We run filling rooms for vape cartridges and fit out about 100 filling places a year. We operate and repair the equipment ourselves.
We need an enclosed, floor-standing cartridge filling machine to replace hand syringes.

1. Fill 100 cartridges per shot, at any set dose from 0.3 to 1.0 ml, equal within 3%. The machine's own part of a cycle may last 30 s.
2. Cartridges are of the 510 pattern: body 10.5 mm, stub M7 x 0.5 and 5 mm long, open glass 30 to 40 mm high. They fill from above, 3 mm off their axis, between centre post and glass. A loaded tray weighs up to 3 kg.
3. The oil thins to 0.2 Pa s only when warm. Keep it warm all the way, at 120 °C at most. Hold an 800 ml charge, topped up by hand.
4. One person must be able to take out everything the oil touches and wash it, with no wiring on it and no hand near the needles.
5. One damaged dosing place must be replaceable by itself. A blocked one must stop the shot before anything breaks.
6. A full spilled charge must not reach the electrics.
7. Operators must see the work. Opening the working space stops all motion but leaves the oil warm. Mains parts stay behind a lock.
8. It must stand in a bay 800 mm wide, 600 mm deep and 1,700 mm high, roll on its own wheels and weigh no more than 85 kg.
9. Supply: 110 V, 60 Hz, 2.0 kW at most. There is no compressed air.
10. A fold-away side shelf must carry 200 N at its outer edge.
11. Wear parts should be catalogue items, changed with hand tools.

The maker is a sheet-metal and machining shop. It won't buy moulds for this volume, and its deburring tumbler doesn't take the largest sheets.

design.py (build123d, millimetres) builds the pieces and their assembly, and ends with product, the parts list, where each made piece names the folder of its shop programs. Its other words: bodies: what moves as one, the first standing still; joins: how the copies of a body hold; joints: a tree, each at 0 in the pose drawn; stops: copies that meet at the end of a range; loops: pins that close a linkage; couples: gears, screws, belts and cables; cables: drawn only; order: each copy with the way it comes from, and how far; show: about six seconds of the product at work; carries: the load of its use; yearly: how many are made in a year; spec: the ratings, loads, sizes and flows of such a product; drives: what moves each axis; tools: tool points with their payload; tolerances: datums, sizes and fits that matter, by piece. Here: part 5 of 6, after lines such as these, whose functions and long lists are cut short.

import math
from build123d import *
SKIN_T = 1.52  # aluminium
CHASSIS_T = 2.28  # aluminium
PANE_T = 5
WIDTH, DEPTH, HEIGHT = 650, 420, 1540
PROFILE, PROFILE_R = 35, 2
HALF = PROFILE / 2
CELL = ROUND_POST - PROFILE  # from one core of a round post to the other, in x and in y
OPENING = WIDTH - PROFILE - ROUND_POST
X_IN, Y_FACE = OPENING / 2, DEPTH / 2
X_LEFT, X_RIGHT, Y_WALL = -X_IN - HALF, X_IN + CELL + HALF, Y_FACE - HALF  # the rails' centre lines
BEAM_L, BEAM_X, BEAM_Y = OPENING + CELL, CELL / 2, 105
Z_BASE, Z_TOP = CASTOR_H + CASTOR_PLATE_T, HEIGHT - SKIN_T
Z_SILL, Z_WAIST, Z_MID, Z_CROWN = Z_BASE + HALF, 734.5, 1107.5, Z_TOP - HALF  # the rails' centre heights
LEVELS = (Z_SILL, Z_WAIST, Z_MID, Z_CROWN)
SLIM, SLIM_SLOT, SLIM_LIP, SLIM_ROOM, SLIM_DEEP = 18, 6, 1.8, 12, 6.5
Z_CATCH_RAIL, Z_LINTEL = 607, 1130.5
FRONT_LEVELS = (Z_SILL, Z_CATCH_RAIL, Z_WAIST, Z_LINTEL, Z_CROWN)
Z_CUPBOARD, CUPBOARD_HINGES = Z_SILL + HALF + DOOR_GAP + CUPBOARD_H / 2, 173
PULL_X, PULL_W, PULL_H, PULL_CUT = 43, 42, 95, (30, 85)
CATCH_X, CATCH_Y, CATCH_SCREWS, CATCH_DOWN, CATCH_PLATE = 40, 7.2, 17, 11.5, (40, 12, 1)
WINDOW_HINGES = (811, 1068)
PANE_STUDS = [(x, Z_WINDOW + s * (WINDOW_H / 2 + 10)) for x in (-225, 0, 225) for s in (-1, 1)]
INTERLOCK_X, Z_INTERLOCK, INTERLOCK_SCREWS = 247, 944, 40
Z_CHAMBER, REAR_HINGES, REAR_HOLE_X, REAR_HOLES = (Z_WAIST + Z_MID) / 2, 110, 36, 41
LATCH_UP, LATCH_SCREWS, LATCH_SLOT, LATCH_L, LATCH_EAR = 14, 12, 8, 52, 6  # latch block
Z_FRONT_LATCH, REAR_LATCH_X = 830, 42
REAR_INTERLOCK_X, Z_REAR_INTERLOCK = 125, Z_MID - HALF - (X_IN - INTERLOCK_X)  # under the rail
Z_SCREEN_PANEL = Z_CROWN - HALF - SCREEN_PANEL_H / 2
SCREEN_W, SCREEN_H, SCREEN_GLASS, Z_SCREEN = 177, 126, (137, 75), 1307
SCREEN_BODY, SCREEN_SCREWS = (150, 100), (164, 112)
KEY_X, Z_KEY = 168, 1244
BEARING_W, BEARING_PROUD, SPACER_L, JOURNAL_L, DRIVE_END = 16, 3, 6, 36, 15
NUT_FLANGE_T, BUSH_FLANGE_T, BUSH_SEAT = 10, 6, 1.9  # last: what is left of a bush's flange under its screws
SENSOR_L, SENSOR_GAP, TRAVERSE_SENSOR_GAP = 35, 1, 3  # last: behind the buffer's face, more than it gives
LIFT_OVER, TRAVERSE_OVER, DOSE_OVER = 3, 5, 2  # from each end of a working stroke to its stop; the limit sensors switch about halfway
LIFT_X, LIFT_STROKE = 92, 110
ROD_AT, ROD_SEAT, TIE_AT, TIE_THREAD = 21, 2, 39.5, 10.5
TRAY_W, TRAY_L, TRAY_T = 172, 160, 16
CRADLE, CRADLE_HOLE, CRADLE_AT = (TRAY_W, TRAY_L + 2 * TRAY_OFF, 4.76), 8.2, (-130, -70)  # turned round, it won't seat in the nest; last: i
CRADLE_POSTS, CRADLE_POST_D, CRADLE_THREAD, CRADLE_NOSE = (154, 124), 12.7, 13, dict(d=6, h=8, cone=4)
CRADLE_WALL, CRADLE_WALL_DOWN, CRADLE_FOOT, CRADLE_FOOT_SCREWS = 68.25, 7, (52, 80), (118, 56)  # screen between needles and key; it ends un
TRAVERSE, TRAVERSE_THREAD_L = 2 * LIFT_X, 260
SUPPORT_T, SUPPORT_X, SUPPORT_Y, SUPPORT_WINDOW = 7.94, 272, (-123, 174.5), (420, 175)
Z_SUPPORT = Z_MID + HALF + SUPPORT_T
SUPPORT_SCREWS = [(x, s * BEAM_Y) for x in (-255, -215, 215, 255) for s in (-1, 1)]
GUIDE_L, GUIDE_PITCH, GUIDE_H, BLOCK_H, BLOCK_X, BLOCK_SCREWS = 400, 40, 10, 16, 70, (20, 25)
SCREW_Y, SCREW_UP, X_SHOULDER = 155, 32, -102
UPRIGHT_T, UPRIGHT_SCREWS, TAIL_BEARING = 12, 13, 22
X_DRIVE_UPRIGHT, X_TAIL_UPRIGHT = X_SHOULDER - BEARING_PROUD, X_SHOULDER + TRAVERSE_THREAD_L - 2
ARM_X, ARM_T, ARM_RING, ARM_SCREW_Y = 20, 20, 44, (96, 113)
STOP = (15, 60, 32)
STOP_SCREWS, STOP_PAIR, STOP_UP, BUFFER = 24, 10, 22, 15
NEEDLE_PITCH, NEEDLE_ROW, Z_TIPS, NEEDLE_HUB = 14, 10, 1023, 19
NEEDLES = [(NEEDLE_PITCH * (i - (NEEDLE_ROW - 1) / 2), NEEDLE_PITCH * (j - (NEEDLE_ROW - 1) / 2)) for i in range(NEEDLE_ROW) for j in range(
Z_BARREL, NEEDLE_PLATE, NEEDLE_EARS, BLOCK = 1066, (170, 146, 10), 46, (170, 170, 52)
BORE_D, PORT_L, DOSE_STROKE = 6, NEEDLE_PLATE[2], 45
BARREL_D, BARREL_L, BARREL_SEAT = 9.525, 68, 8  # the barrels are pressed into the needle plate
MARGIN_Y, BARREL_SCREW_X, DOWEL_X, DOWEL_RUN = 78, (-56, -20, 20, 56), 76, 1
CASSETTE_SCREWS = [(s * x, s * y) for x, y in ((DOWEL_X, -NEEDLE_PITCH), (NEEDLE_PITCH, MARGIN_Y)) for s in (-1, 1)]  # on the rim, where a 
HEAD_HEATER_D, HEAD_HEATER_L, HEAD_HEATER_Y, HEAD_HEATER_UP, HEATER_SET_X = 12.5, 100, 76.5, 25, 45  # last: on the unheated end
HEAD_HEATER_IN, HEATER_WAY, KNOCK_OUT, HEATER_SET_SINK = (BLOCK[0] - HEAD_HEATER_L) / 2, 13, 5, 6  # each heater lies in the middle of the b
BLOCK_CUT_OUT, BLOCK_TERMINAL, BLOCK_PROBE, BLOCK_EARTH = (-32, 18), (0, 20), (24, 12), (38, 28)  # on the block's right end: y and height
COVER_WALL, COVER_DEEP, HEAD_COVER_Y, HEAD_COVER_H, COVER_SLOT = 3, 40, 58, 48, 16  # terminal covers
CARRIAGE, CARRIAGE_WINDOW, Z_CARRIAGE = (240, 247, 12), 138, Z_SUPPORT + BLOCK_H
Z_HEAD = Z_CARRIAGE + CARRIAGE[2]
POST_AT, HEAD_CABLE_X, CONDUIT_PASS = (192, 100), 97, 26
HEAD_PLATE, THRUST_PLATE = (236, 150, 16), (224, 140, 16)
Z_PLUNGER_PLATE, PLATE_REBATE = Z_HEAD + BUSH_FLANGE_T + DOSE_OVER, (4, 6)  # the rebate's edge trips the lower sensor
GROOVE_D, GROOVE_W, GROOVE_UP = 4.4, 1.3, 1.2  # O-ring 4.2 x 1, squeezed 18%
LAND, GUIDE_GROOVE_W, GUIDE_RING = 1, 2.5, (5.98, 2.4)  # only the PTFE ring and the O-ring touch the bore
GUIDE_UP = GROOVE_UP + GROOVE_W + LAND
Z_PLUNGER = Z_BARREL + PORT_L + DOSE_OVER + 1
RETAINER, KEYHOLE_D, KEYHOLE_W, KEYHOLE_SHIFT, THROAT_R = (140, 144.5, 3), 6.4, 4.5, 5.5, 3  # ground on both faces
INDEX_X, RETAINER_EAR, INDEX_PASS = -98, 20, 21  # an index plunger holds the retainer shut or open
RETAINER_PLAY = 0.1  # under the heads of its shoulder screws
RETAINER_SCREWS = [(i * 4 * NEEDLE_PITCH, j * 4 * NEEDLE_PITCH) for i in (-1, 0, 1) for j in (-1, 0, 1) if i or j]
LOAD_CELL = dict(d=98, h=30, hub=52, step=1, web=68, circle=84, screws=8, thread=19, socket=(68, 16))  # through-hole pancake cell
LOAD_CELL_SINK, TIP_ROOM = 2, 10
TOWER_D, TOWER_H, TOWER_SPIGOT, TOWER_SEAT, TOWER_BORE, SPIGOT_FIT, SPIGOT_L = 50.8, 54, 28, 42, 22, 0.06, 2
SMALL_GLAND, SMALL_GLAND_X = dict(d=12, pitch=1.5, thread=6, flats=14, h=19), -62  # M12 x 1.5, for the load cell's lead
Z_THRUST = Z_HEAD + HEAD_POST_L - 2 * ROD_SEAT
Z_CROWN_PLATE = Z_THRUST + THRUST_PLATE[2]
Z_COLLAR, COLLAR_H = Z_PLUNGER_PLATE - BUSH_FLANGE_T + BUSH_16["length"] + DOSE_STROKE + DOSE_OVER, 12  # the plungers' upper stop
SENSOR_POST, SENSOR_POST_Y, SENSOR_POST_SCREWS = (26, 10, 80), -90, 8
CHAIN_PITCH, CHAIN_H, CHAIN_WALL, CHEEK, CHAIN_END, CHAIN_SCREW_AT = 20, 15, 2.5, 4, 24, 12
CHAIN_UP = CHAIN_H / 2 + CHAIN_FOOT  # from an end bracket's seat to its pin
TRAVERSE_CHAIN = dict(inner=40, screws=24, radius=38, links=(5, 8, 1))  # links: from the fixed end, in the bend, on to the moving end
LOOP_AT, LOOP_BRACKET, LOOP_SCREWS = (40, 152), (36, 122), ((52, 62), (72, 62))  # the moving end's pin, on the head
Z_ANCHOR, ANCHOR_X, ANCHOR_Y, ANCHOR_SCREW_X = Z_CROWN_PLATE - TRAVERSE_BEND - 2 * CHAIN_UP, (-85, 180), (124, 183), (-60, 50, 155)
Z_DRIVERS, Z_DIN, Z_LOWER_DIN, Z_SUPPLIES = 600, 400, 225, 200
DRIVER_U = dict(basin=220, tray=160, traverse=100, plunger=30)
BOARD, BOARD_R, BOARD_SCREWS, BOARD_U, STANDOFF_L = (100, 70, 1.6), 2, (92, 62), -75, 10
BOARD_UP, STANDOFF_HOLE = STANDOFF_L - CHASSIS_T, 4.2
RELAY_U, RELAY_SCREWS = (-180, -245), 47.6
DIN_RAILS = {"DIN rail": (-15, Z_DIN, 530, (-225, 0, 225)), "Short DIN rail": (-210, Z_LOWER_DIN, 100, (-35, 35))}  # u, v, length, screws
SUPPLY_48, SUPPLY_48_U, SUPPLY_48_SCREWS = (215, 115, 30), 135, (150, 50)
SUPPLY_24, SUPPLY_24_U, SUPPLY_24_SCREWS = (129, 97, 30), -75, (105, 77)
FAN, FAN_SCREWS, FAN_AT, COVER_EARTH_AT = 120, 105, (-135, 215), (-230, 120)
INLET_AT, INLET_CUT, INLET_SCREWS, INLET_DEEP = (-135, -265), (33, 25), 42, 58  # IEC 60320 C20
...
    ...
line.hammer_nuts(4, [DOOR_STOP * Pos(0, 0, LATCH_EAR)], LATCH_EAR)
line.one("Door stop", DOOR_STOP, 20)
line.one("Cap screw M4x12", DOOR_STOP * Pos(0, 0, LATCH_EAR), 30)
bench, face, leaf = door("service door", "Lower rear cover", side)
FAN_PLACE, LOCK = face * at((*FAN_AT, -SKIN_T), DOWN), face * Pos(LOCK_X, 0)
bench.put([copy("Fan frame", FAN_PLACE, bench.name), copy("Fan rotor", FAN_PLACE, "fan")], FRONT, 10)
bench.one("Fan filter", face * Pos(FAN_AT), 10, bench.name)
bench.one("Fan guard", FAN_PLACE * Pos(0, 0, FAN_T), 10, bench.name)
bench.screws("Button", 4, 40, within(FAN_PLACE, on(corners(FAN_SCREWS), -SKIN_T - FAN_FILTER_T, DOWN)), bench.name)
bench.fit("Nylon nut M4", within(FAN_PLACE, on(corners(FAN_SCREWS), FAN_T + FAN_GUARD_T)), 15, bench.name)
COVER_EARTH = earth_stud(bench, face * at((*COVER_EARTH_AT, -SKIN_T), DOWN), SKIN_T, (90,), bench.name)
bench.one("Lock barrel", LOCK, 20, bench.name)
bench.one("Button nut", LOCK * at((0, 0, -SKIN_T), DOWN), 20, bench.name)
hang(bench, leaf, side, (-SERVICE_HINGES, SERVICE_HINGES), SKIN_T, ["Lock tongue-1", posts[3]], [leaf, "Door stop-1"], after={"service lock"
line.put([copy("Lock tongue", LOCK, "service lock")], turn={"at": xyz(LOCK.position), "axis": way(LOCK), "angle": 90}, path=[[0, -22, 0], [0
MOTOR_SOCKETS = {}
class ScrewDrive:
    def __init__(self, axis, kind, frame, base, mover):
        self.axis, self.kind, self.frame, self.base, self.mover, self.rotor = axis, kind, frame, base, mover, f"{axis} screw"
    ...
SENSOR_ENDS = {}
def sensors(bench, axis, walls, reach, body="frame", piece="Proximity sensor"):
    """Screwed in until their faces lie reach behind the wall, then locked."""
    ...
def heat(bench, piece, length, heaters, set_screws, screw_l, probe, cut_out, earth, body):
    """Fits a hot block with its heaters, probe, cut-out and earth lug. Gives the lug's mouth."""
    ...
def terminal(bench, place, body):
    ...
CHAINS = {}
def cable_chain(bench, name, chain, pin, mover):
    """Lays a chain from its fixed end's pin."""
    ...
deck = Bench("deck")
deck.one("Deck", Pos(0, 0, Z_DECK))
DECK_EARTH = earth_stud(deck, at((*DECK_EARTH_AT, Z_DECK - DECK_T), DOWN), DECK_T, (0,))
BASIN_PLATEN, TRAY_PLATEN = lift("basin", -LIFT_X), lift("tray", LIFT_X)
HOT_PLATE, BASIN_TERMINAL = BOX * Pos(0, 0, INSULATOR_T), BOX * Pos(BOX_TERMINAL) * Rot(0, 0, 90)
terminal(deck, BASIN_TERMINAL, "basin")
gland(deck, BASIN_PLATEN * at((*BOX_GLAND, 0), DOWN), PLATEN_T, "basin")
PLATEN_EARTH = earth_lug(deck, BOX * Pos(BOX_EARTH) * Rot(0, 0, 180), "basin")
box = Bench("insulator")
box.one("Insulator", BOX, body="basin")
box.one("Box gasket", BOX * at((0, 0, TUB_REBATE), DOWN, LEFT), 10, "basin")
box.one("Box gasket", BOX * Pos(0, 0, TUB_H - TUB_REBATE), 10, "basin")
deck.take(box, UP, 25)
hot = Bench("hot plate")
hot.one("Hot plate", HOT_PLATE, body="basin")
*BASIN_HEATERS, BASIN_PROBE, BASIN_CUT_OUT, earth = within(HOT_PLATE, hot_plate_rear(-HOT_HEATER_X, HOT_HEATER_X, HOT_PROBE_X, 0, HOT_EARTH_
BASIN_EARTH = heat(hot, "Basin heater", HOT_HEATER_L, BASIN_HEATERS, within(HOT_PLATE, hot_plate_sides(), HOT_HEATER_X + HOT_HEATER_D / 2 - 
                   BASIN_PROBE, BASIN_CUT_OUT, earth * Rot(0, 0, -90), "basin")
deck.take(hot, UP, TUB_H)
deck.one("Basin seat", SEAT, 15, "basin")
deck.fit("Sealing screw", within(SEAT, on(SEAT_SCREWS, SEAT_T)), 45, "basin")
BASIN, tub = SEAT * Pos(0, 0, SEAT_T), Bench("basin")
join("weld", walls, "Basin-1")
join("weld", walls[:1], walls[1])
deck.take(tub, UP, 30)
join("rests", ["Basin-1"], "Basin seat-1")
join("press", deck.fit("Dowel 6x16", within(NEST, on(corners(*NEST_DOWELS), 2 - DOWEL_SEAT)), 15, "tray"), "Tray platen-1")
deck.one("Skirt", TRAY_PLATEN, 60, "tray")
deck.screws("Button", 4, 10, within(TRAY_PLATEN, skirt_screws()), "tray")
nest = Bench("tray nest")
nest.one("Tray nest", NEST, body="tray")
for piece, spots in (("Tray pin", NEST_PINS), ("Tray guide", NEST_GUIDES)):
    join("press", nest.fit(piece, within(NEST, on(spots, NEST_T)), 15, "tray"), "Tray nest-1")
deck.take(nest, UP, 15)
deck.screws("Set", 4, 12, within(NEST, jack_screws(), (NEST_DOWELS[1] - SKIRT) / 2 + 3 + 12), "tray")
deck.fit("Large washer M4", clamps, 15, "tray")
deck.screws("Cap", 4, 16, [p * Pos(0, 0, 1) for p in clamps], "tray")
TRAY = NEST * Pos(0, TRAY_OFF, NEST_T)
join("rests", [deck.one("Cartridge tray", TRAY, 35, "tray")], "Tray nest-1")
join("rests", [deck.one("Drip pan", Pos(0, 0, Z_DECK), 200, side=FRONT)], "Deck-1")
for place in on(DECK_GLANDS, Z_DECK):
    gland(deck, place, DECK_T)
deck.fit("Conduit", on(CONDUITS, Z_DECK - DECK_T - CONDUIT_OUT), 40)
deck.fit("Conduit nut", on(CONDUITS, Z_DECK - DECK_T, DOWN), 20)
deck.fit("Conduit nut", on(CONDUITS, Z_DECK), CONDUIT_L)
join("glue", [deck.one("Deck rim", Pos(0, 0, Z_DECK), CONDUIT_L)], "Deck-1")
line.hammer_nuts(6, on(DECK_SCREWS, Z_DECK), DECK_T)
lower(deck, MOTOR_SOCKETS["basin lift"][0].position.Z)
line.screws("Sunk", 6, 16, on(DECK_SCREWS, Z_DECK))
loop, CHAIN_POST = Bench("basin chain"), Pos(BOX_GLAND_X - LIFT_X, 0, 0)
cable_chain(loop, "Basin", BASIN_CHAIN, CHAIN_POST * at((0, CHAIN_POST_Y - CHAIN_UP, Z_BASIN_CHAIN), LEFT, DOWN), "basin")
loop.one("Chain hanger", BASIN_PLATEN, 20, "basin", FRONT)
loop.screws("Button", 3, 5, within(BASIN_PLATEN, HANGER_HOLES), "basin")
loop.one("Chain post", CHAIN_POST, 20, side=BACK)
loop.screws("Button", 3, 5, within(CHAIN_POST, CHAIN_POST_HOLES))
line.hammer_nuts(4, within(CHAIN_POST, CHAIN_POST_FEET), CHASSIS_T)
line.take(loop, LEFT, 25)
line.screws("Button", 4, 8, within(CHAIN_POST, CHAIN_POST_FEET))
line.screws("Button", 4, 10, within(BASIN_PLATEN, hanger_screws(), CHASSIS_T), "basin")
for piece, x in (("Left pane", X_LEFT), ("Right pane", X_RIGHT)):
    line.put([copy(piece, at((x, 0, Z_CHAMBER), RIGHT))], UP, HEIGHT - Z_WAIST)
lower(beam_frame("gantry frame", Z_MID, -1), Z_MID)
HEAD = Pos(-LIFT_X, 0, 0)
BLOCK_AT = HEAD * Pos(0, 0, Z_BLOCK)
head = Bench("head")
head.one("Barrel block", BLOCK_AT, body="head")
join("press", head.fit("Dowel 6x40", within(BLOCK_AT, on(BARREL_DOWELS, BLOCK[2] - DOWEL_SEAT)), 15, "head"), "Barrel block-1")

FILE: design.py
join("press", head.fit("Dowel 6x16", within(BLOCK_AT, on(BARREL_DOWELS, DOWEL_SEAT, DOWN)), 15, "head"), "Barrel block-1")
BARREL_HEATERS = within(BLOCK_AT, block_end(*HEAD_HEATERS), -HEAD_HEATER_IN)
BARREL_PROBE, BARREL_CUT_OUT, BARREL_TERMINAL, earth = within(BLOCK_AT, block_end(BLOCK_PROBE, BLOCK_CUT_OUT, BLOCK_TERMINAL, BLOCK_EARTH))
BARREL_EARTH = heat(head, "Head heater", HEAD_HEATER_IN + HEAD_HEATER_L, BARREL_HEATERS, within(BLOCK_AT, heater_set_screws(), 12 + HEAD_HEATER_D / 2 - HEATER_PLAY - HEAD_HEATER_UP), 12,
                    BARREL_PROBE, BARREL_CUT_OUT, earth * Rot(0, 0, 90), "head")
terminal(head, BARREL_TERMINAL, "head")
head.fit("Heat barrier", within(BLOCK_AT, on([(0, -MARGIN_Y), (0, MARGIN_Y)], BLOCK[2])), 40, "head")
top = Bench("carriage")
top.one("Carriage", HEAD * Pos(0, 0, Z_CARRIAGE), body="head")
top.fit("Head post", within(HEAD, on(POSTS, Z_HEAD - ROD_SEAT)), 10, "head")
top.screws("Cap", 8, 25, within(HEAD, on(POSTS, Z_CARRIAGE, DOWN)), "head")
top.one("Sensor post", HEAD * Pos(0, SENSOR_POST_Y, Z_HEAD), 10, "head")
top.screws("Cap", 4, 20, within(HEAD, on(SENSOR_POST_HOLES, Z_CARRIAGE, DOWN)), "head")
head.take(top, UP, 40)
head.screws("Cap", 5, 40, within(HEAD, on(BARREL_SCREWS, Z_HEAD - 5.5)), "head")

yoke, Z_RETAINER = Bench("plunger plate"), Z_PLUNGER_PLATE - RETAINER[2] - RETAINER_PLAY
LOAD_CELL_AT = HEAD * Pos(0, 0, Z_PLUNGER_PLATE + HEAD_PLATE[2] - LOAD_CELL_SINK)
TOWER = LOAD_CELL_AT * Pos(0, 0, LOAD_CELL["h"])
yoke.one("Plunger plate", HEAD * Pos(0, 0, Z_PLUNGER_PLATE), body="plungers")
yoke.fit("Head bush", within(HEAD, on(POSTS, Z_PLUNGER_PLATE)), 40, "plungers", DOWN)
yoke.screws("Cap", 4, 12, within(HEAD, on(HEAD_BUSH_SCREWS, Z_PLUNGER_PLATE - BUSH_SEAT, DOWN)), "plungers")
yoke.one("Load cell", LOAD_CELL_AT, 10, "plungers")
yoke.screws("Cap", 5, 35, within(LOAD_CELL_AT, on(LOAD_CELL_SCREWS, LOAD_CELL["h"] - LOAD_CELL["step"] - 5.5)), "plungers")
yoke.one("Nut tower", TOWER, 10, "plungers")
retainer = yoke.one("Retainer", HEAD * Pos(0, 0, Z_RETAINER), 15, "retainer", DOWN)
guides = yoke.fit("Shoulder screw", within(HEAD, on(RETAINER_SCREWS, Z_RETAINER + SHOULDER_SCREW_L, DOWN)), 20, "plungers")
head.take(yoke, UP, 220)
collars = within(HEAD, on(POSTS[::3], Z_COLLAR))
head.fit("Shaft collar", collars, 100, "head")
head.screws("Set", 6, 6, [p * at((0, 14, 6), BACK) for p in collars], "head")
head.fit("Stop sleeve", [p * Pos(0, 0, COLLAR_H) for p in collars], 100, "head")

pipe = Bench("head conduit")  # the heater leads pass the moving plunger plate inside it
pipe.one("Head conduit", HEAD * Pos(HEAD_CABLE_X, 0, Z_HEAD_CONDUIT), body="head")
pipe.one("Gland nut", HEAD * at((HEAD_CABLE_X, 0, Z_THRUST), DOWN), 40, "head", DOWN)
head.take(pipe, UP, 100)
dosing = ScrewDrive("dosing", "Dosing", HEAD * at((0, 0, Z_CROWN_PLATE - BEARING_PROUD), DOWN, LEFT), "head", "plungers")
dosing.spindle(head, TOWER * at((0, 0, TOWER_H), DOWN), 80)
head.take(dosing.housing("Thrust plate", HEAD * Pos(0, 0, Z_THRUST), THRUST_PLATE[2], 20), UP, 90)
head.screws("Cap", 8, 25, within(HEAD, on(POSTS, Z_CROWN_PLATE)), "head")
dosing.motor_end(head)
head.one("Conduit gland", HEAD * Pos(HEAD_CABLE_X, 0, Z_CROWN_PLATE), 15, "head")
head.one("Small gland", HEAD * Pos(SMALL_GLAND_X, 0, Z_CROWN_PLATE), 15, "head")
sensors(head, "dosing", [HEAD * at((0, SENSOR_POST_Y - SENSOR_POST[1] / 2, Z_HEAD + z), FRONT) for z in PLUNGER_SENSOR_UP],
        SENSOR_POST[1] / 2 - SENSOR_POST_Y - HEAD_PLATE[1] / 2 - SENSOR_GAP, "head")

# Gantry: the head on its rails, and the traverse drive
gantry = Bench("gantry")
gantry.one("Head support", Pos(0, 0, Z_SUPPORT))
gantry.fit("Guide rail", on([(0, -BEAM_Y), (0, BEAM_Y)], Z_SUPPORT), 10)
gantry.screws("Cap", 3, 12, on(GUIDE_SCREWS, Z_SUPPORT + GUIDE_H - 4.5))
for x in (BLOCK_X, -BLOCK_X):
    gantry.fit("Guide block", within(HEAD, on([(x, -BEAM_Y), (x, BEAM_Y)], Z_SUPPORT)), 240, "head", LEFT)
gantry.take(head, UP, 160)
for block in BLOCKS:
    gantry.screws("Cap", 3, 12, within(HEAD, on(round_each([block], corners(*BLOCK_SCREWS)), Z_HEAD - 3.5)), "head")
HEATER_COVER = within(BLOCK_AT, block_end((0, HEAD_COVER_H / 2)))[0]
gantry.one("Heater cover", HEATER_COVER, 30, "head")
gantry.fit("Lock screw", [HEATER_COVER * Pos(s * HEAD_COVER_Y, 0, COVER_DEEP) for s in (-1, 1)], 55, "head")

cassette = Bench("cassette")
cassette.one("Needle plate", HEAD * Pos(0, 0, Z_BARREL), body="head")
join("press", cassette.fit("Barrel", within(HEAD, on(NEEDLES, Z_BARREL)), 15, "head"), "Needle plate-1")
cassette.fit("Needle", within(HEAD, on(NEEDLES, Z_BARREL)), 15, "head", DOWN)
for k, place in enumerate(within(HEAD, on(NEEDLES, Z_PLUNGER))):  # one at a time, each with its guide ring and its seal
    piston = Bench(f"plunger {k + 1}")
    piston.one("Plunger", place, body="plungers")
    piston.one("Guide ring", place * Pos(0, 0, GUIDE_UP + (GUIDE_GROOVE_W - GUIDE_RING[1]) / 2), 10, "plungers", DOWN)
    piston.one("Plunger seal", place * Pos(0, 0, GROOVE_UP + GROOVE_W / 2), 10, "plungers", DOWN)
    cassette.take(piston, UP, BARREL_L)
gantry.take(cassette, DOWN, 100, aside={retainer: [0, -KEYHOLE_SHIFT, 0]})
gantry.screws("Cap", 5, 16, within(HEAD, on(CASSETTE_SCREWS, Z_BARREL + 5.5, DOWN)), "head")
INDEX_AT = HEAD * at((INDEX_X, 0, Z_RETAINER + RETAINER[2] - 0.2 - INDEX_PLUNGER_THREAD), DOWN)
gantry.one("Lock nut M8", HEAD * at((INDEX_X, 0, Z_RETAINER), DOWN), 150, "retainer")
index = gantry.put([copy("Index plunger", INDEX_AT, "retainer"), copy("Index pin", INDEX_AT, "index pin")], DOWN, 150)
slide("retainer", INDEX_AT, FRONT, KEYHOLE_SHIFT, "plungers", holds_by=[index[1], "Plunger plate-1"], after={"index pin": INDEX_PLUNGER_TRAVEL})
slide("index pin", INDEX_AT, DOWN, INDEX_PLUNGER_TRAVEL, "retainer", holds_by=index)
STOPS.extend({"joint": "retainer", "at": end, "between": [retainer, guides[0]]} for end in (0, KEYHOLE_SHIFT))

traverse = ScrewDrive("traverse", "Traverse", at((X_SHOULDER, SCREW_Y, Z_SUPPORT + SCREW_UP), RIGHT), "frame", "head")
arm, ARM = Bench("nut arm"), traverse.frame * Pos(0, 0, ARM_X - LIFT_X - X_SHOULDER)
arm.one("Nut arm", ARM, body="head")
traverse.spindle(arm, ARM * at((0, 0, ARM_T), DOWN), tail=traverse.frame * Pos(0, 0, TRAVERSE_THREAD_L))
shaft = traverse.housing("Drive upright", traverse.frame * Pos(0, 0, -BEARING_PROUD), UPRIGHT_T, 16)
shaft.take(arm, RIGHT, 80)
traverse.motor_end(shaft)
shaft.one("Tail upright", traverse.frame * Pos(0, 0, X_TAIL_UPRIGHT - X_SHOULDER), 20)
gantry.take(shaft, BACK, 120)
gantry.screws("Cap", 5, 20, on(UPRIGHT_HOLES, Z_SUPPORT - SUPPORT_T, DOWN))
gantry.screws("Cap", 5, 30, [ARM * at((y - SCREW_Y, ARM_RING / 2 - 5.5, ARM_T / 2), BACK) for y in ARM_SCREW_Y], "head")
stop_blocks = [Rot(0, 0, angle) * Pos(X_STOP, 0, Z_SUPPORT) for angle in (180, 0)]
for place in stop_blocks:
    block = Bench(f"stop block {len(PLACES.get('Stop block', ())) + 1}")
    block.one("Stop block", place)
    block.one("Buffer", place * at((-STOP[0] / 2, -STOP_PAIR, STOP_UP), LEFT), 15)
    gantry.take(block, way(place, RIGHT), 60)
gantry.screws("Cap", 5, 35, on(STOP_HOLES, Z_SUPPORT + STOP[2] - 5.5))
sensors(gantry, "traverse", [p * at((STOP[0] / 2, STOP_PAIR, STOP_UP), RIGHT) for p in stop_blocks], STOP[0] + BUFFER - TRAVERSE_SENSOR_GAP, piece="Traverse sensor")
traverse.joint(RIGHT, TRAVERSE, TRAVERSE_OVER, (["Carriage-1", "Buffer-1"], ["Carriage-1", "Buffer-2"]), rated=200, peak=330, speed=150)
dosing.joint(UP, DOSE_STROKE, DOSE_OVER, (["Head bush-1", "Carriage-1"], ["Head bush-1", "Shaft collar-1"]), rated=2500, peak=4000, speed=10)
line.hammer_nuts(6, on(SUPPORT_SCREWS, Z_SUPPORT), SUPPORT_T)
lower(gantry, Z_TIPS)
line.screws("Cap", 6, 16, on(SUPPORT_SCREWS, Z_SUPPORT))

# The head's chain lies behind the head
loop, LOOP_BRACKET_AT = Bench("traverse chain"), HEAD * Pos(0, 0, Z_CROWN_PLATE)
cable_chain(loop, "Traverse", TRAVERSE_CHAIN, at((X_TRAVERSE_CHAIN, LOOP_AT[1], Z_ANCHOR + CHAIN_UP), BACK, LEFT), "head")
loop.one("Loop anchor", Pos(), 20, side=DOWN)
loop.screws("Button", 3, 5, ANCHOR_HOLES)
loop.one("Loop bracket", LOOP_BRACKET_AT, 10, "head")
loop.screws("Button", 3, 5, within(LOOP_BRACKET_AT, LOOP_HOLES), "head")
line.hammer_nuts(4, ANCHOR_FEET, CHASSIS_T)
lower(loop, Z_MID)
line.screws("Button", 4, 8, ANCHOR_FEET)
line.screws("Button", 4, 10, within(LOOP_BRACKET_AT, on(LOOP_SCREWS, CHASSIS_T)), "head")

# Lintel, upper panels, top rails and roof
lintel = rail_bench("Lintel", OPENING, at((0, -Y_WALL, Z_LINTEL), RIGHT))
lintel.one("Trim strip", at((0, -Y_FACE, Z_LINTEL), RIGHT), OPENING + 20)
lower(lintel, Z_LINTEL)
upper_panel_screws = side_panels("upper", Z_MID, Z_CROWN)
FRONT_PANEL = at((0, -Y_FACE, Z_SCREEN_PANEL), FRONT)
SCREEN, KEY_SWITCH = FRONT_PANEL * Pos(0, Z_SCREEN - Z_SCREEN_PANEL), FRONT_PANEL * Pos(KEY_X, Z_KEY - Z_SCREEN_PANEL)
console = Bench("screen panel")
console.one("Screen panel", FRONT_PANEL)
JOINS.append(console.put([copy("Touch panel", SCREEN), copy("Touch glass", SCREEN)], FRONT, 60) + ["glue"])
console.screws("Button", 3, 5, within(SCREEN, on(corners(*SCREEN_SCREWS), -SKIN_T, DOWN)))
console.one("Key switch", KEY_SWITCH, 40)
console.one("Key switch nut", KEY_SWITCH * at((0, 0, -SKIN_T), DOWN), 40)
console_screws = within(FRONT_PANEL, screen_panel_screws(), SKIN_T)
line.hammer_nuts(4, console_screws, SKIN_T)
line.take(console, FRONT, 80)
line.screws("Button", 4, 8, console_screws)
cross_rails(Z_CROWN, -Y_WALL, Y_WALL)
side_rails(Z_CROWN, upper_panel_screws)
screws_under_rail(upper_panel_screws)
roof_screws = rim_screws(HEIGHT, UP)
line.hammer_nuts(4, roof_screws, SKIN_T)
line.one("Roof", Pos(0, 0, Z_TOP), 20)
line.fit("Roof screw", roof_screws, 15)
for name, post, x_levels in zip(posts[2:], ROUND_POSTS, (FRONT_LEVELS, LEVELS)):
    holes = [Pos(0, 0, z - Z_BASE) for z in x_levels] + [at((CELL, CELL, z - Z_BASE), DOWN, FRONT) for z in LEVELS]
    join("glue", line.fit("Key hole plug", within(post, holes), 25, side=RIGHT), name)

# The cassette's cradle is kept in the cupboard
cradle, CRADLE_PLACE = Bench("cradle"), Pos(*CRADLE_AT, Z_BASE)
cradle.one("Cradle plate", CRADLE_PLACE)
cradle.fit("Cradle post", within(CRADLE_PLACE, on(corners(*CRADLE_POSTS), CRADLE[2])), 10)
cradle.screws("Sunk", 4, 16, within(CRADLE_PLACE, on(corners(*CRADLE_POSTS), 0, DOWN)))
cradle.fit("Cradle screen", [CRADLE_PLACE * Pos(0, 0, CRADLE[2]) * Rot(0, 0, angle) for angle in (0, 180)], 80)
cradle.screws("Button", 4, 6, within(CRADLE_PLACE, on(corners(*CRADLE_FOOT_SCREWS), CRADLE[2] + SKIN_T)))
line.take(cradle, None, 0, path=[[0, 0, 2 * PROFILE], [0, -Y_FACE - CRADLE[1], 0]])
join("rests", ["Cradle plate-1"], "Floor-1")

# Catches, latches and door switches
catches = on([(s * CATCH_X, CATCH_Y - Y_WALL) for s in (-1, 1)], Z_CATCH_RAIL - SLIM / 2, DOWN)
line.fit("Door catch", catches, 20)
line.screws("Button", 4, 10, [p * Pos(s * CATCH_SCREWS, 0, 3) for p in catches for s in (-1, 1)])


def latch(place, groove):
    """A push latch in its block; groove: how far behind the block's face the profile's groove lies."""
    bench, nose = Bench(f"latch {len(PLACES.get('Latch block', ())) + 1}"), place * at((0, 0, LATCH_UP), FRONT)
    block = bench.one("Latch block", place)
    barrel = bench.put([copy("Latch barrel", nose), copy("Latch plunger", nose)], way(nose), 60)[0]
    join("glue", [barrel], block)
    screws = within(place, on([(s * LATCH_SCREWS, groove) for s in (-1, 1)], LATCH_EAR))
    line.hammer_nuts(4, screws, LATCH_EAR)
    line.take(bench, way(place), 30)
    line.screws("Cap", 4, 12, screws)
    return nose


Y_FRONT_LATCH, Y_REAR_LATCH = SKIN_T + PANE_T + STRIKE_T + LATCH_OUT - Y_FACE, Y_FACE - PANE_T - STRIKE_T - LATCH_OUT
front_latch = latch(at((X_IN, Y_FRONT_LATCH, Z_FRONT_LATCH), LEFT, UP), -Y_WALL - Y_FRONT_LATCH)

rear_latches = [latch(at((s * REAR_LATCH_X, Y_REAR_LATCH, Z_MID - HALF), DOWN), Y_REAR_LATCH - Y_WALL) for s in (-1, 1)]
DOOR_SWITCHES = [at((X_IN, -Y_WALL, Z_INTERLOCK), LEFT, UP)] + on([(s * REAR_INTERLOCK_X, Y_WALL) for s in (1, -1)], Z_MID - HALF, DOWN)  # front, right rear, left rear
for place in DOOR_SWITCHES:
    switch_screws = within(place, on([(s * INTERLOCK_FEET, 0) for s in (-1, 1)], 3))
    line.hammer_nuts(4, switch_screws, 3)
    line.one("Interlock switch", place, 30)
    line.screws("Button", 4, 10, switch_screws)
TRAY_EYE = at((HALF, Y_WALL, TRAY.position.Z + TRAY_T / 2), RIGHT, UP)  # it sees the tray's rear edge: no tray, no shot
eye_screws = within(TRAY_EYE, on([(s * TRAY_SENSOR_SCREWS / 2, 0) for s in (-1, 1)], TRAY_SENSOR[2]))
line.hammer_nuts(4, eye_screws, TRAY_SENSOR[2])
line.one("Tray sensor", TRAY_EYE, 20)
line.screws("Button", 4, 16, eye_screws)


# The front and rear doors

def strike(bench, nose, pane):
    plate_name = bench.one("Latch strike", nose, 10, bench.name, DOWN)
    join("glue", [plate_name], pane)
    return [plate_name, plate_name.replace("strike", "plunger")]


bench, face, leaf = door("window door", "Window door", Pos())
join("press", bench.fit("Stud M4x14", within(face, on(PANE_STUDS, 0, DOWN)), 15, "window door", DOWN), leaf)
inside = face * Pos(0, 0, -SKIN_T - PANE_T)
pane = bench.one("Window pane", inside, 20, "window door", DOWN)
bench.fit("Washer M4", within(inside, on(PANE_STUDS, 0, DOWN)), 15, "window door")
bench.fit("Nylon nut M4", within(inside, on(PANE_STUDS, -0.8, DOWN)), 15, "window door")
bench.one("Interlock key", inside * Pos(INTERLOCK_X, Z_INTERLOCK), 10, "window door", DOWN)
bench.screws("Button", 4, 16, within(face, on(INTERLOCK_HOLES)), "window door")
hang(bench, leaf, Pos(), WINDOW_HINGES, SKIN_T, strike(bench, front_latch, pane))

for hand, turn, catch in zip(("left", "right"), (0, 180), catches):
    side = Pos(0, 0, Z_CUPBOARD) * Rot(0, turn, 0)
    bench, face, leaf = door(f"{hand} cupboard door", "Cupboard door", side)
    join("snap", [bench.one("Door pull", face * Pos(-PULL_X, 0), 25, bench.name)], leaf)
    catch_plate = bench.one("Catch plate", catch * at((0, CATCH_REACH, CATCH_DOWN), BACK), 10, bench.name, DOWN)
    join("glue", [catch_plate], leaf)
    hang(bench, leaf, side, (-CUPBOARD_HINGES, CUPBOARD_HINGES), SKIN_T, [catch_plate, catch_plate.replace("Catch plate", "Door catch")])

for hand, s, turn, nose in zip(("left", "right"), (-1, 1), (Rot(180, 0, 0), Rot(0, 0, 180)), rear_latches):  # the left pane is the right one, inside out
    side = Pos(0, 0, Z_CHAMBER) * turn
    bench, face, leaf = door(f"{hand} rear door", "Rear door", side, at((0, Y_FACE - PANE_T, Z_CHAMBER), FRONT) if s < 0 else None)
    key = at((s * REAR_INTERLOCK_X, Y_FACE - PANE_T, Z_REAR_INTERLOCK), BACK, UP)
    bench.one("Interlock key", key, 10, bench.name, DOWN)
    bench.screws("Button", 4, 16, within(key, on([(0, k * INTERLOCK_SCREWS) for k in (-1, 1)], PANE_T)), bench.name)
    hang(bench, leaf, side, (-REAR_HINGES, REAR_HINGES), PANE_T, strike(bench, nose, leaf))

# Upper rear cover
cover_screws = [at((x, Y_FACE + SKIN_T, z), BACK, RIGHT if z in LEVELS else UP) for x, z in COVER_SCREWS]
line.hammer_nuts(4, cover_screws, SKIN_T)
line.one("Upper rear cover", at((0, Y_FACE + SKIN_T, 0), FRONT), 20, side=DOWN)
line.screws("Button", 4, 8, cover_screws)

# ---------------------------------------------------------------- cables

# The interface board's plugs, about its middle
BOARD_SENSORS = {f"{axis} sensor {k + 1}": (35 - 20 * i - 10 * k, 27) for i, axis in enumerate(("basin lift", "tray lift", "traverse", "dosing")) for k in (0, 1)}
BOARD_PLUGS = {**BOARD_SENSORS, "basin brake": (34, -6), "tray brake": (14, -6), "PLC": (10, -26), "24 V": (-28, -26)}


def module_terminal(name, along, side):
    """Wires enter a rail device from above (side 1) or from below (side -1)."""
    u, (w, h, deep) = MODULES[name]
    return CONTROL * at((u + along, DIN_RAILS[rail_of(name)][1] + side * h / 2, 0.65 * deep - 4), (0, side, 0))


def driver_plug(axis, row, up=0):
    w, h, deep = DRIVER_SIZE[axis]
    plug = CONTROL * Pos(DRIVER_U[axis] - w / 6, Z_DRIVERS + row * (h - 22) / 3 + up, deep)
    return plug * (at((-6, 0, 4.5), LEFT) if axis == "plunger" else Pos(0, 0, 9))


def supply_terminal(u, size, k):
    return CONTROL * Pos(u + 8.5 - size[0] / 2, Z_SUPPLIES + 9.5 * k, size[2] - 9)


def relay_terminal(zone, name):
    return CONTROL * Pos(RELAY_U[zone == "head"], Z_DRIVERS, 20) * Pos(RELAY_TERMINALS[name])


def plug(name):
    return CONTROL * Pos(BOARD_U, Z_DRIVERS, BOARD_UP + BOARD[2]) * Pos(BOARD_PLUGS[name])


def cut_out_tab(place, side, along=0):
    return place * Pos(side * CUT_OUT["tabs"] / 2, along, CUT_OUT["top"])


def heater_lead(place, side):
    return place * Pos(0, side * 1.2, LEAD_STUB)


def switch_end(door, side):
    return DOOR_SWITCHES[door] * at((side * INTERLOCK[1] / 2, INTERLOCK_Y + INTERLOCK[2] / 2, 30), (side, 0, 0))


def switch_back(door, along):
    return DOOR_SWITCHES[door] * at((along, INTERLOCK_Y + INTERLOCK[2], 30), BACK)


def cable(d, finish, start, end, route, body="frame"):
    """The route names each corner by what changes there (a bare letter: as at the end); a body's name begins a free span to it."""
    here, goal, runs, through = dict(zip("xyz", start.position)), dict(zip("xyz", end.position)), [(body, [start.position])], []
    for move in route.split():
        if move.replace("-", " ") in BODIES:
            runs.append((move.replace("-", " "), []))
        else:
            here.update({part[0]: float(part[1:] or goal[part[0]]) for part in move.split(",")})
            runs[-1][1].append(Vector(*here.values()))
    runs[-1][1].append(end.position)
    for body, points in runs:
        ways = [(b - a).normalized() for a, b in zip(points, points[1:])]
        marks = [(points[0], ways[0])]
        for corner, a, b in zip(points[1:], ways, ways[1:]):
            reach = 3 * d * math.tan(math.radians(a.get_angle(b)) / 2) + 0.2  # bends of three diameters
            marks += [(corner - a * reach, a), (corner + b * reach, b)]
        through += [[body, xyz(point), xyz(heading)] for point, heading in marks + [(points[-1], ways[-1])]]
    return {"d": d, "finish": finish, "through": through}


def chain_mouths(chain, lane):
    fixed, links, moving, mover = CHAINS[chain]
    return fixed * at((-CHAIN_END, *lane), LEFT), moving * at((CHAIN_END, *lane), RIGHT)


def chain_cable(d, finish, start, end, route, chain, lane, onward):
    """A cable made for chains: it is clamped at both end brackets, and keeps its lane between them."""
    (way_in, way_out), (fixed, links, moving, mover) = chain_mouths(chain, lane), CHAINS[chain]
    lead = cable(d, finish, start, way_in, route)
    lead["through"] += [[body, xyz((link * Pos(0, *lane)).position), way(link, RIGHT)] for body, link in links]
    lead["through"] += cable(d, finish, way_out, end, onward, mover)["through"]
    return lead


MAINS, NEUTRAL, POWER, SIGNAL, HOT, EARTH = "black rubber", "blue rubber", "orange rubber", "grey rubber", "silicone", "#7fae2a rubber"
BUTTON_ENDS = [place * at((0, 0, -BUTTON_DEEP), DOWN) for place in BUTTONS]
INLET_LINE, INLET_EARTH = (INLET * at((x, 0, -INLET_DEEP), DOWN) for x, d in BOOT_WAYS)
SWITCH_IN, SWITCH_OUT = (MAIN_SWITCH * at((x, -SWITCH_BODY[1] / 2, -SKIN_T - SWITCH_BODY[2] / 2), FRONT) for x in (10, -10))
FAN_LEAD = FAN_PLACE * at((-FAN / 2, 0, FAN_T - 5), LEFT)
TRAY_EYE_LEAD = TRAY_EYE * at((-TRAY_SENSOR[0] / 2, TRAY_SENSOR_NOSE / 2, TRAY_SENSOR[2] / 2), LEFT)

# Rails
#   110 V, 16 A with both zones heating: filtered inlet, main switch, 20 A RCBO (30 mA); then the 4 A fuse to the 24 V supply,
#     and the contactor to the 48 V supply and, through a 10 A fuse each, to the line terminals of both heater relays.
#     Each relay's load terminal and the contactor's neutral go to the mains terminals, where the two-core heater cables begin.
#   48 V, 7.3 A: lift and traverse drivers (3 A a phase) and dosing driver (6 A a phase). One axis moves at a time.
#   24 V, 4.5 A: PLC, temperature module, touch panel, safety relay, contactor coil, fan, tray sensor, load cell,
#     and the interface board with two brakes (0.25 A each) and eight limit sensors.
#   Head relay: a cut-out before two 400 W heaters (7.3 A). Basin relay: a cut-out before two 300 W heaters (5.5 A).
#   Earth: inlet, stud on the control plate, earth terminals; from these a wire of its own to the barrel block, the hot plate, the basin platen,
#     the left panel and the service door, and from the stud to the deck. Each lug lies on bare metal; the hammer nuts bite through the anodising and bond the frame.
#     The bare basin seat lies on the hot plate's bare top, and its six screws go into bare threads of the platen.
#   Each motor and its encoder go to their own driver, which takes pulses from the PLC. Start buttons, key switch and tray sensor are PLC inputs.
#   The load cell goes to an analogue input. The PLC stops a shot that needs 250 N more than the last good one at that place, breakaway included.
#     The oil is as stiff as 900 N a mm, so 15 ms at 10 mm/s add 135 N: one blocked needle sees under 140 bar, and its plunger's neck 35 MPa.
#   The safety relay's first circuit holds the contactor; its second holds the drivers' safe torque off, and tells the PLC to close the brakes when it opens.
#     The stop button opens both. The three coded door switches lie in series on both channels and open the second only, so the oil stays warm while a tray is changed.
# A sheathed cable is drawn as one line, whatever its cores; the ties that hold it to plate and frame are left out
CABLES = [
    # Mains
    cable(8, MAINS, INLET_LINE, SWITCH_IN, "x-210 y198 z258 y x"),  # inlet to main switch
    cable(8, MAINS, SWITCH_OUT, module_terminal("Main breaker", 0, -1), "z318 x194 y196 x y"),  # main switch to breaker
    cable(7, MAINS, module_terminal("Main breaker", 9, 1), module_terminal("Contactor", 0, 1), "z466 y184 x y"),  # breaker to contactor
    cable(4, MAINS, module_terminal("Main breaker", -9, 1), module_terminal("Control fuse", 0, 1), "z456 y94 x y"),  # breaker to control fuse
    cable(5, MAINS, module_terminal("Control fuse", 0, -1), supply_terminal(SUPPLY_24_U, SUPPLY_24, -2), "z334 x y158 z"),  # fuse to 24 V supply
    cable(6, MAINS, module_terminal("Contactor", 16, -1), supply_terminal(SUPPLY_48_U, SUPPLY_48, -3.5), "z340 x z"),  # contactor to 48 V supply
    cable(3, MAINS, module_terminal("Contactor", 5, -1), module_terminal("Head fuse", 0, -1), "z340 y100 x230 y158 x194 y x"),  # contactor to head fuse
    cable(3, MAINS, module_terminal("Contactor", -5, -1), module_terminal("Basin fuse", 0, -1), "z306 y172 x102 y z342 x"),  # contactor to basin fuse
    cable(4, NEUTRAL, module_terminal("Contactor", -15, -1), module_terminal("Mains terminals", 0, 1), "z334 x234 y x"),  # neutral of both heater circuits
    cable(3, MAINS, module_terminal("Head fuse", 0, 1), relay_terminal("head", "line"), "z y158 x"),  # fuse to head relay
    cable(3, MAINS, relay_terminal("head", "load"), module_terminal("Mains terminals", -14, 1), "y154 z326 y x"),  # head relay to its terminal
    cable(3, MAINS, module_terminal("Basin fuse", 0, 1), relay_terminal("basin", "line"), "z x"),  # fuse to basin relay
    cable(3, MAINS, relay_terminal("basin", "load"), module_terminal("Mains terminals", 14, 1), "y118 x122 z270 y138 x y"),  # basin relay to its terminal
    # Earth
    cable(4, EARTH, INLET_EARTH, MAIN_EARTH[0], "x144 z176 y z"),  # inlet to earth stud
    cable(4, EARTH, MAIN_EARTH[1], module_terminal("Earth terminals", -15, -1), "z96 y136 x y"),  # earth stud to earth terminals
    cable(4, EARTH, MAIN_EARTH[2], DECK_EARTH[0], "z168 x316 z682 x184 y z"),  # earth stud to deck
    cable(4, EARTH, module_terminal("Earth terminals", 0, -1), PANEL_EARTH[0], "z166 y x-226 z270 x"),  # earth of the left panel
    cable(4, EARTH, module_terminal("Earth terminals", 15, -1), COVER_EARTH[0], "z128 x-262 z528 y200 z560 y186 service-door x,y,z330"),  # earth of the service door, slack along its hinges
    chain_cable(3, EARTH, module_terminal("Earth terminals", -10, 1), BARREL_EARTH, "z260 x276 y z694 x202 z", "traverse", (0, 2), "x24 y4 z1382 x5 z x23.5 y"),  # earth of the barrel block
    chain_cable(3, EARTH, module_terminal("Earth terminals", 10, 1), BASIN_EARTH, "z276 y200 x-179 z714 y148 z792 y196 z908 x y", "basin", (0, 4), "z x,y76"),  # earth of the hot plate
    chain_cable(3, EARTH, module_terminal("Earth terminals", 0, 1), PLATEN_EARTH, "z272 y168 x78 z732 y144 x45 z790 x-90 y190 x z926 y", "basin", (3.3, 0), "z897 x,y"),  # earth of the basin platen
    # 48 V and 24 V
    cable(6, POWER, supply_terminal(SUPPLY_48_U, SUPPLY_48, 2.5), module_terminal("Terminal row", 45, -1), "y126 x y166 z332 y"),  # 48 V supply to terminals
    cable(5, POWER, module_terminal("Terminal row", 55, 1), driver_plug("basin", -1, -6), "z520 y186 x z"),  # 48 V to the basin driver
    cable(5, POWER, module_terminal("Terminal row", 45, 1), driver_plug("tray", -1, -6), "z442 y192 x z"),  # 48 V to the tray driver
    cable(5, POWER, module_terminal("Terminal row", 35, 1), driver_plug("traverse", -1, -6), "z528 y186 x z"),  # 48 V to the traverse driver
    cable(5, POWER, module_terminal("Terminal row", 25, 1), driver_plug("plunger", -1, -6), "z444 y z"),  # 48 V to the plunger driver
    cable(5, POWER, supply_terminal(SUPPLY_24_U, SUPPLY_24, 2), module_terminal("Terminal row", -45, -1), "y152 z328 x168 y x"),  # 24 V supply to terminals
    cable(4, POWER, module_terminal("Terminal row", 5, -1), module_terminal("PLC", -55, -1), "z334 y162 x y"),  # 24 V to the PLC
    cable(4, POWER, module_terminal("Terminal row", 15, -1), module_terminal("Safety relay", 15, -1), "z326 y x"),  # 24 V to the safety relay
    cable(4, POWER, module_terminal("Terminal row", -45, 1), plug("24 V"), "z488 x72 z x"),  # 24 V to the board
    cable(4, POWER, module_terminal("Terminal row", -5, -1), FAN_LEAD, "z314 x-220 z288 y200 z440 x-268 y186 service-door x-250,y,z230 z"),  # 24 V to the fan, slack along the hinges
    # Motors, encoders and brakes
    cable(5, POWER, MOTOR_SOCKETS["basin lift"][0], driver_plug("basin", -1, 6), "x-97,y70,z475 y108 x y194 z"),  # basin motor
    cable(4, SIGNAL, MOTOR_SOCKETS["basin lift"][1], driver_plug("basin", 0), "x-87,y70,z475 y114 z530 x-244 y198 z574 x z"),  # basin encoder
    cable(3, POWER, MOTOR_SOCKETS["basin lift"][2], plug("basin brake"), "y70,z486 y108 z530 x z"),  # basin brake
    cable(5, POWER, MOTOR_SOCKETS["tray lift"][0], driver_plug("tray", -1, 6), "x87,y70,z475 y116 z y200 x"),  # tray motor
    cable(4, SIGNAL, MOTOR_SOCKETS["tray lift"][1], driver_plug("tray", 0), "x97,y70,z475 y106 z538 y202 x z"),  # tray encoder
    cable(3, POWER, MOTOR_SOCKETS["tray lift"][2], plug("tray brake"), "y70,z486 y104 z x"),  # tray brake
    cable(5, POWER, driver_plug("traverse", -1, 6), MOTOR_SOCKETS["traverse"][0], "y198 z694 x164 y108 x214 y149 z1158 y190 x z1234 y"),  # traverse motor
    cable(4, SIGNAL, driver_plug("traverse", 0), MOTOR_SOCKETS["traverse"][1], "y198 x247 z712 y156 z1152 y202 x-204 z1218 y x"),  # traverse encoder
    chain_cable(6, POWER, driver_plug("plunger", -1, 6), MOTOR_SOCKETS["dosing"][0], "x14 y122 z706 x208 y z", "traverse", (0, 7), "x-4 z x"),  # dosing motor
    chain_cable(4, SIGNAL, driver_plug("plunger", 0), MOTOR_SOCKETS["dosing"][1], "x10 y161 z708 x255 z x222,y", "traverse", (0, 13), "x-8 z x"),  # dosing encoder
    # Heaters and probes
    chain_cable(5, HOT, module_terminal("Mains terminals", -8, -1), BARREL_TERMINAL * terminal_mouth(0, 1), "z178 y x288 z690 x196 z", "traverse", (0, -3), "x y84 z1388 y"),  # head heaters, live and neutral
    chain_cable(5, HOT, module_terminal("Mains terminals", 8, -1), BASIN_TERMINAL * terminal_mouth(0, 1), "z138 y192 x28 z684 x-171 y148 z804 y200 x z946 y", "basin", (0, -4), "z896"),  # basin heaters, live and neutral
    chain_cable(3, SIGNAL, module_terminal("Temperature module", -22, 1), BARREL_PROBE * Pos(0, 0, PROBE_H), "z458 y168 z724 y x244 z1146 x182 z", "traverse", (0, -8), "x-8 z1382 y20 x36 y0 x z1112 x27.5 z y"),  # head probe

    chain_cable(3, SIGNAL, module_terminal("Temperature module", 22, 1), BASIN_PROBE * Pos(0, 0, PROBE_H), "z460 y152 x-136 z710 x-175 z792 y192 z916 y x", "basin", (-3.3, 0), "z886 x-100,y77,z879 x-66,y75 x,y74,z"),  # basin probe
    cable(2, SIGNAL, module_terminal("Temperature module", -13, 1), relay_terminal("head", "plus"), "z456 y164 x z"),  # input of the head relay, plus
    cable(2, SIGNAL, module_terminal("Temperature module", -4, 1), relay_terminal("head", "minus"), "z460 x218 z x"),  # input of the head relay, minus
    cable(2, SIGNAL, module_terminal("Temperature module", 4, 1), relay_terminal("basin", "plus"), "z458 y92 x148 z y118 x"),  # input of the basin relay, plus
    cable(2, SIGNAL, module_terminal("Temperature module", 13, 1), relay_terminal("basin", "minus"), "z452 y94 x y118 z"),  # input of the basin relay, minus
    # From each terminal block the live lead runs through the cut-out to both heaters, and their neutral leads come back to it
    cable(2, HOT, BARREL_TERMINAL * terminal_mouth(-1, -1), cut_out_tab(BARREL_CUT_OUT, 1), "z1080.5 x22 y z", "head"),  # head cut-out
    cable(2, HOT, cut_out_tab(BARREL_CUT_OUT, -1, -2), heater_lead(BARREL_HEATERS[0], -1), "x24 y-52,z1086 y z", "head"),  # first head heater, live
    cable(2, HOT, heater_lead(BARREL_HEATERS[0], 1), BARREL_TERMINAL * terminal_mouth(1, -1) * Pos(1.1, 0), "x14.5 z1118 y z1080.5 x", "head"),  # first head heater, neutral
    cable(2, HOT, cut_out_tab(BARREL_CUT_OUT, -1, 2), heater_lead(BARREL_HEATERS[1], 1), "x19.5 z1108.5 y44 y58,z1116 y z", "head"),  # second head heater, live
    cable(2, HOT, heater_lead(BARREL_HEATERS[1], -1), BARREL_TERMINAL * terminal_mouth(1, -1) * Pos(-1.1, 0), "x18 z1086 y28 z1104.5 y z1080.5 x", "head"),  # second head heater, neutral
    cable(2, HOT, BASIN_TERMINAL * terminal_mouth(-1, -1), cut_out_tab(BASIN_CUT_OUT, 1), "x-53 z892.5 x,y81 y73,z", "basin"),  # basin cut-out
    cable(2, HOT, cut_out_tab(BASIN_CUT_OUT, -1, 2), heater_lead(BASIN_HEATERS[0], 1), "y75 x,z", "basin"),  # first basin heater, live
    cable(2, HOT, heater_lead(BASIN_HEATERS[0], -1), BASIN_TERMINAL * terminal_mouth(1, -1) * Pos(1.1, 0), "y68 x-104,y78,z897.5 x-84,y x-53 z", "basin"),  # first basin heater, neutral
    cable(2, HOT, cut_out_tab(BASIN_CUT_OUT, -1, -2), heater_lead(BASIN_HEATERS[1], 1), "y75 x-86,z884 x-76 x,z", "basin"),  # second basin heater, live
    cable(2, HOT, heater_lead(BASIN_HEATERS[1], -1), BASIN_TERMINAL * terminal_mouth(1, -1) * Pos(-1.1, 0), "y67 y77,z897.5 y x-53 z", "basin"),  # second basin heater, neutral
    # Sensors
    cable(3, SIGNAL, SENSOR_ENDS["basin lift"][0], plug("basin lift sensor 1"), "y104 x z"),  # basin lift at home
    cable(3, SIGNAL, SENSOR_ENDS["basin lift"][1], plug("basin lift sensor 2"), "y182 x-146 y144 x-175 z714 y106 x z"),  # basin lift at the top
    cable(3, SIGNAL, SENSOR_ENDS["tray lift"][0], plug("tray lift sensor 1"), "y104 x z"),  # tray lift at home
    cable(3, SIGNAL, SENSOR_ENDS["tray lift"][1], plug("tray lift sensor 2"), "y148 x49 z714 y108 x z"),  # tray lift at the top
    cable(3, SIGNAL, plug("traverse sensor 1"), SENSOR_ENDS["traverse"][0], "y118 z702 y158 x262 z1198 y130 x-270 z y"),  # traverse at the left
    cable(3, SIGNAL, plug("traverse sensor 2"), SENSOR_ENDS["traverse"][1], "y112 x260 y141 z y30 x280 y"),  # traverse at the right
    chain_cable(3, SIGNAL, plug("dosing sensor 1"), SENSOR_ENDS["dosing"][0], "y108 z708 x255 y z1148 x190 z", "traverse", (0, -15), "x-16 z1312 y-128 z x"),  # plungers down
    chain_cable(3, SIGNAL, plug("dosing sensor 2"), SENSOR_ENDS["dosing"][1], "y104 z714 x249 y z1146 x188 z", "traverse", (0, -11.5), "x-14 z1254 y-124 x z"),  # plungers up
    chain_cable(4, SIGNAL, module_terminal("PLC", 40, 1), LOAD_CELL_AT * LOAD_CELL_SOCKET, "z514 y172 x130 z722 x224 x246,y150 z1170 x200,y z", "traverse", (0, 17.5), "x-8 z1384 x-154 y0 z1320 plungers x-172,z"),  # load cell, with a slack bow for the stroke
    cable(3, SIGNAL, TRAY_EYE_LEAD, module_terminal("PLC", 60, 1), "z792 y152 x45 z680 y108 x z456 y"),  # tray sensor
    # Controls and the stop circuit
    cable(4, SIGNAL, module_terminal("PLC", 50, 1), driver_plug("basin", 1), "z468 x-268 y186 z x"),  # pulses to the basin driver
    cable(4, SIGNAL, module_terminal("PLC", 30, 1), driver_plug("tray", 1), "z460 x-188 z y184 x"),  # pulses to the tray driver
    cable(4, SIGNAL, module_terminal("PLC", 10, 1), driver_plug("traverse", 1), "z458 y196 z x"),  # pulses to the traverse driver
    cable(4, SIGNAL, module_terminal("PLC", -10, 1), driver_plug("plunger", 1), "z524 x4 z y"),  # pulses to the plunger driver
    cable(6, SIGNAL, module_terminal("PLC", -60, 1), plug("PLC"), "z470 x z"),  # PLC to the board
    cable(4, SIGNAL, module_terminal("PLC", -40, -1), module_terminal("Temperature module", 10, -1), "z334 x"),  # PLC to the temperature module
    cable(5, SIGNAL, module_terminal("PLC", -20, 1), SCREEN * at((50, -25, -SCREEN_DEEP - 6), DOWN), "z472 y178 z702 x266 y146 z1160 y-154 z1242 x z"),  # touch panel
    cable(4, SIGNAL, module_terminal("PLC", -30, 1), KEY_SWITCH * at((0, 0, -32), DOWN), "z508 y176 x257 z696 y149 z1162 y-162 z x"),  # key switch
    cable(4, SIGNAL, BUTTON_ENDS[0], module_terminal("PLC", -40, 1), "y-132,z621 y62 x-6 z474 y z502 x"),  # left start button
    cable(4, SIGNAL, BUTTON_ENDS[1], module_terminal("Safety relay", 5, 1), "y-132,z621 y62 z485 y104 x y"),  # stop button
    cable(4, SIGNAL, BUTTON_ENDS[2], module_terminal("PLC", -50, 1), "y-132,z621 y-76 x52 y58 x6 z474 y104 z500 x y"),  # right start button
    cable(4, SIGNAL, module_terminal("Safety relay", -15, 1), switch_end(2, 1), "z470 x41 y186 z684 y148 z796 x-21 y z"),  # both channels to the left rear door switch
    cable(4, SIGNAL, switch_back(2, 30), switch_back(1, -30), "y160 x"),  # on to the right rear door switch
    cable(4, SIGNAL, switch_end(1, 1), switch_end(0, 1), "x184 y98 x z1086 y"),  # on to the window door switch, and back in the same sheaths
    cable(4, SIGNAL, module_terminal("Safety relay", -15, -1), module_terminal("Contactor", 15, 1), "z328 y204 x z452 y"),  # safety relay to the contactor coil
    cable(4, SIGNAL, module_terminal("Safety relay", 0, -1), module_terminal("PLC", -20, -1), "z328 y174 x y"),  # safety relay to the PLC
    cable(4, SIGNAL, module_terminal("Safety relay", 15, 1), driver_plug("plunger", 1, -9), "z526 x4 z y"),  # safe torque off, to the plunger driver
    cable(4, SIGNAL, driver_plug("plunger", 1, 9), driver_plug("traverse", 1, -9), "x4 z x"),  # safe torque off, on to the traverse driver
    cable(4, SIGNAL, driver_plug("traverse", 1, 9), driver_plug("tray", 1, -9), "y192 z666 x z"),  # safe torque off, on to the tray driver
    cable(4, SIGNAL, driver_plug("tray", 1, 9), driver_plug("basin", 1, -9), "y186 z666 x z"),  # safe torque off, on to the basin driver
]


# ---------------------------------------------------------------- the pieces

def made(material, finish, *names):
    return {name: {"folder": name.lower().replace(" ", "_"), "material": material, "finish": finish} for name in names}


def bought(name, material, finish, grams=None, *threads):
    return {"bought": name, "material": material, "finish": finish, **({"grams": grams} if grams else {}), **({"threads": list(threads)} if threads else {})}


def thread(male, d, place, length, pitch=None):
    """Runs from the place along its -z."""
    return {"male": male, "d": d, "pitch": pitch or PITCH[d], "from": xyz(place.position), "to": xyz((place * Pos(0, 0, -length)).position)}


def inner(d, places, length, pitch=None):
    return [thread(False, d, place, length, pitch) for place in places]


def outer(d, top, length, pitch=None):
    return thread(True, d, Pos(0, 0, top), length, pitch)


STANDARD = {"Cap": "ISO4762", "Button": "ISO7380", "Sunk": "ISO10642", "Set": "ISO4026"}
GREY, PALE, WHITE, STEEL = "#8a8a92 paint", "#d4d6dc paint", "#e6e8f6 paint", "bright steel"
ANODISED = "anodised aluminium"

PIECES = {
    **made("aluminium 6063-T6", ANODISED, "Left front post", "Left rear post", "Right front post", "Right rear post", "Cross rail", "Mullion rail", "Mullion",
           "Left rail", "Right rail", "Left beam rail", "Right beam rail", "Beam", "Lintel", "Catch rail", "Column", "Skirt", "Deck rim"),
    **made("aluminium 6061-T6", ANODISED, "Left castor plate", "Right castor plate", "Deck", "Head support", "Motor bracket", "Dosing bracket", "Column cap",
           "Lift base", "Crosshead", "Pillar", "Basin platen", "Tray platen", "Hot plate", "Drive upright", "Tail upright", "Nut arm", "Stop block", "Carriage",
           "Plunger plate", "Nut tower", "Thrust plate", "Sensor post", "Needle plate", "Tray nest", "Cradle plate", "Cradle post"),
    **made("aluminium 6061-T6", "#55544e anodised aluminium", "Barrel block"),
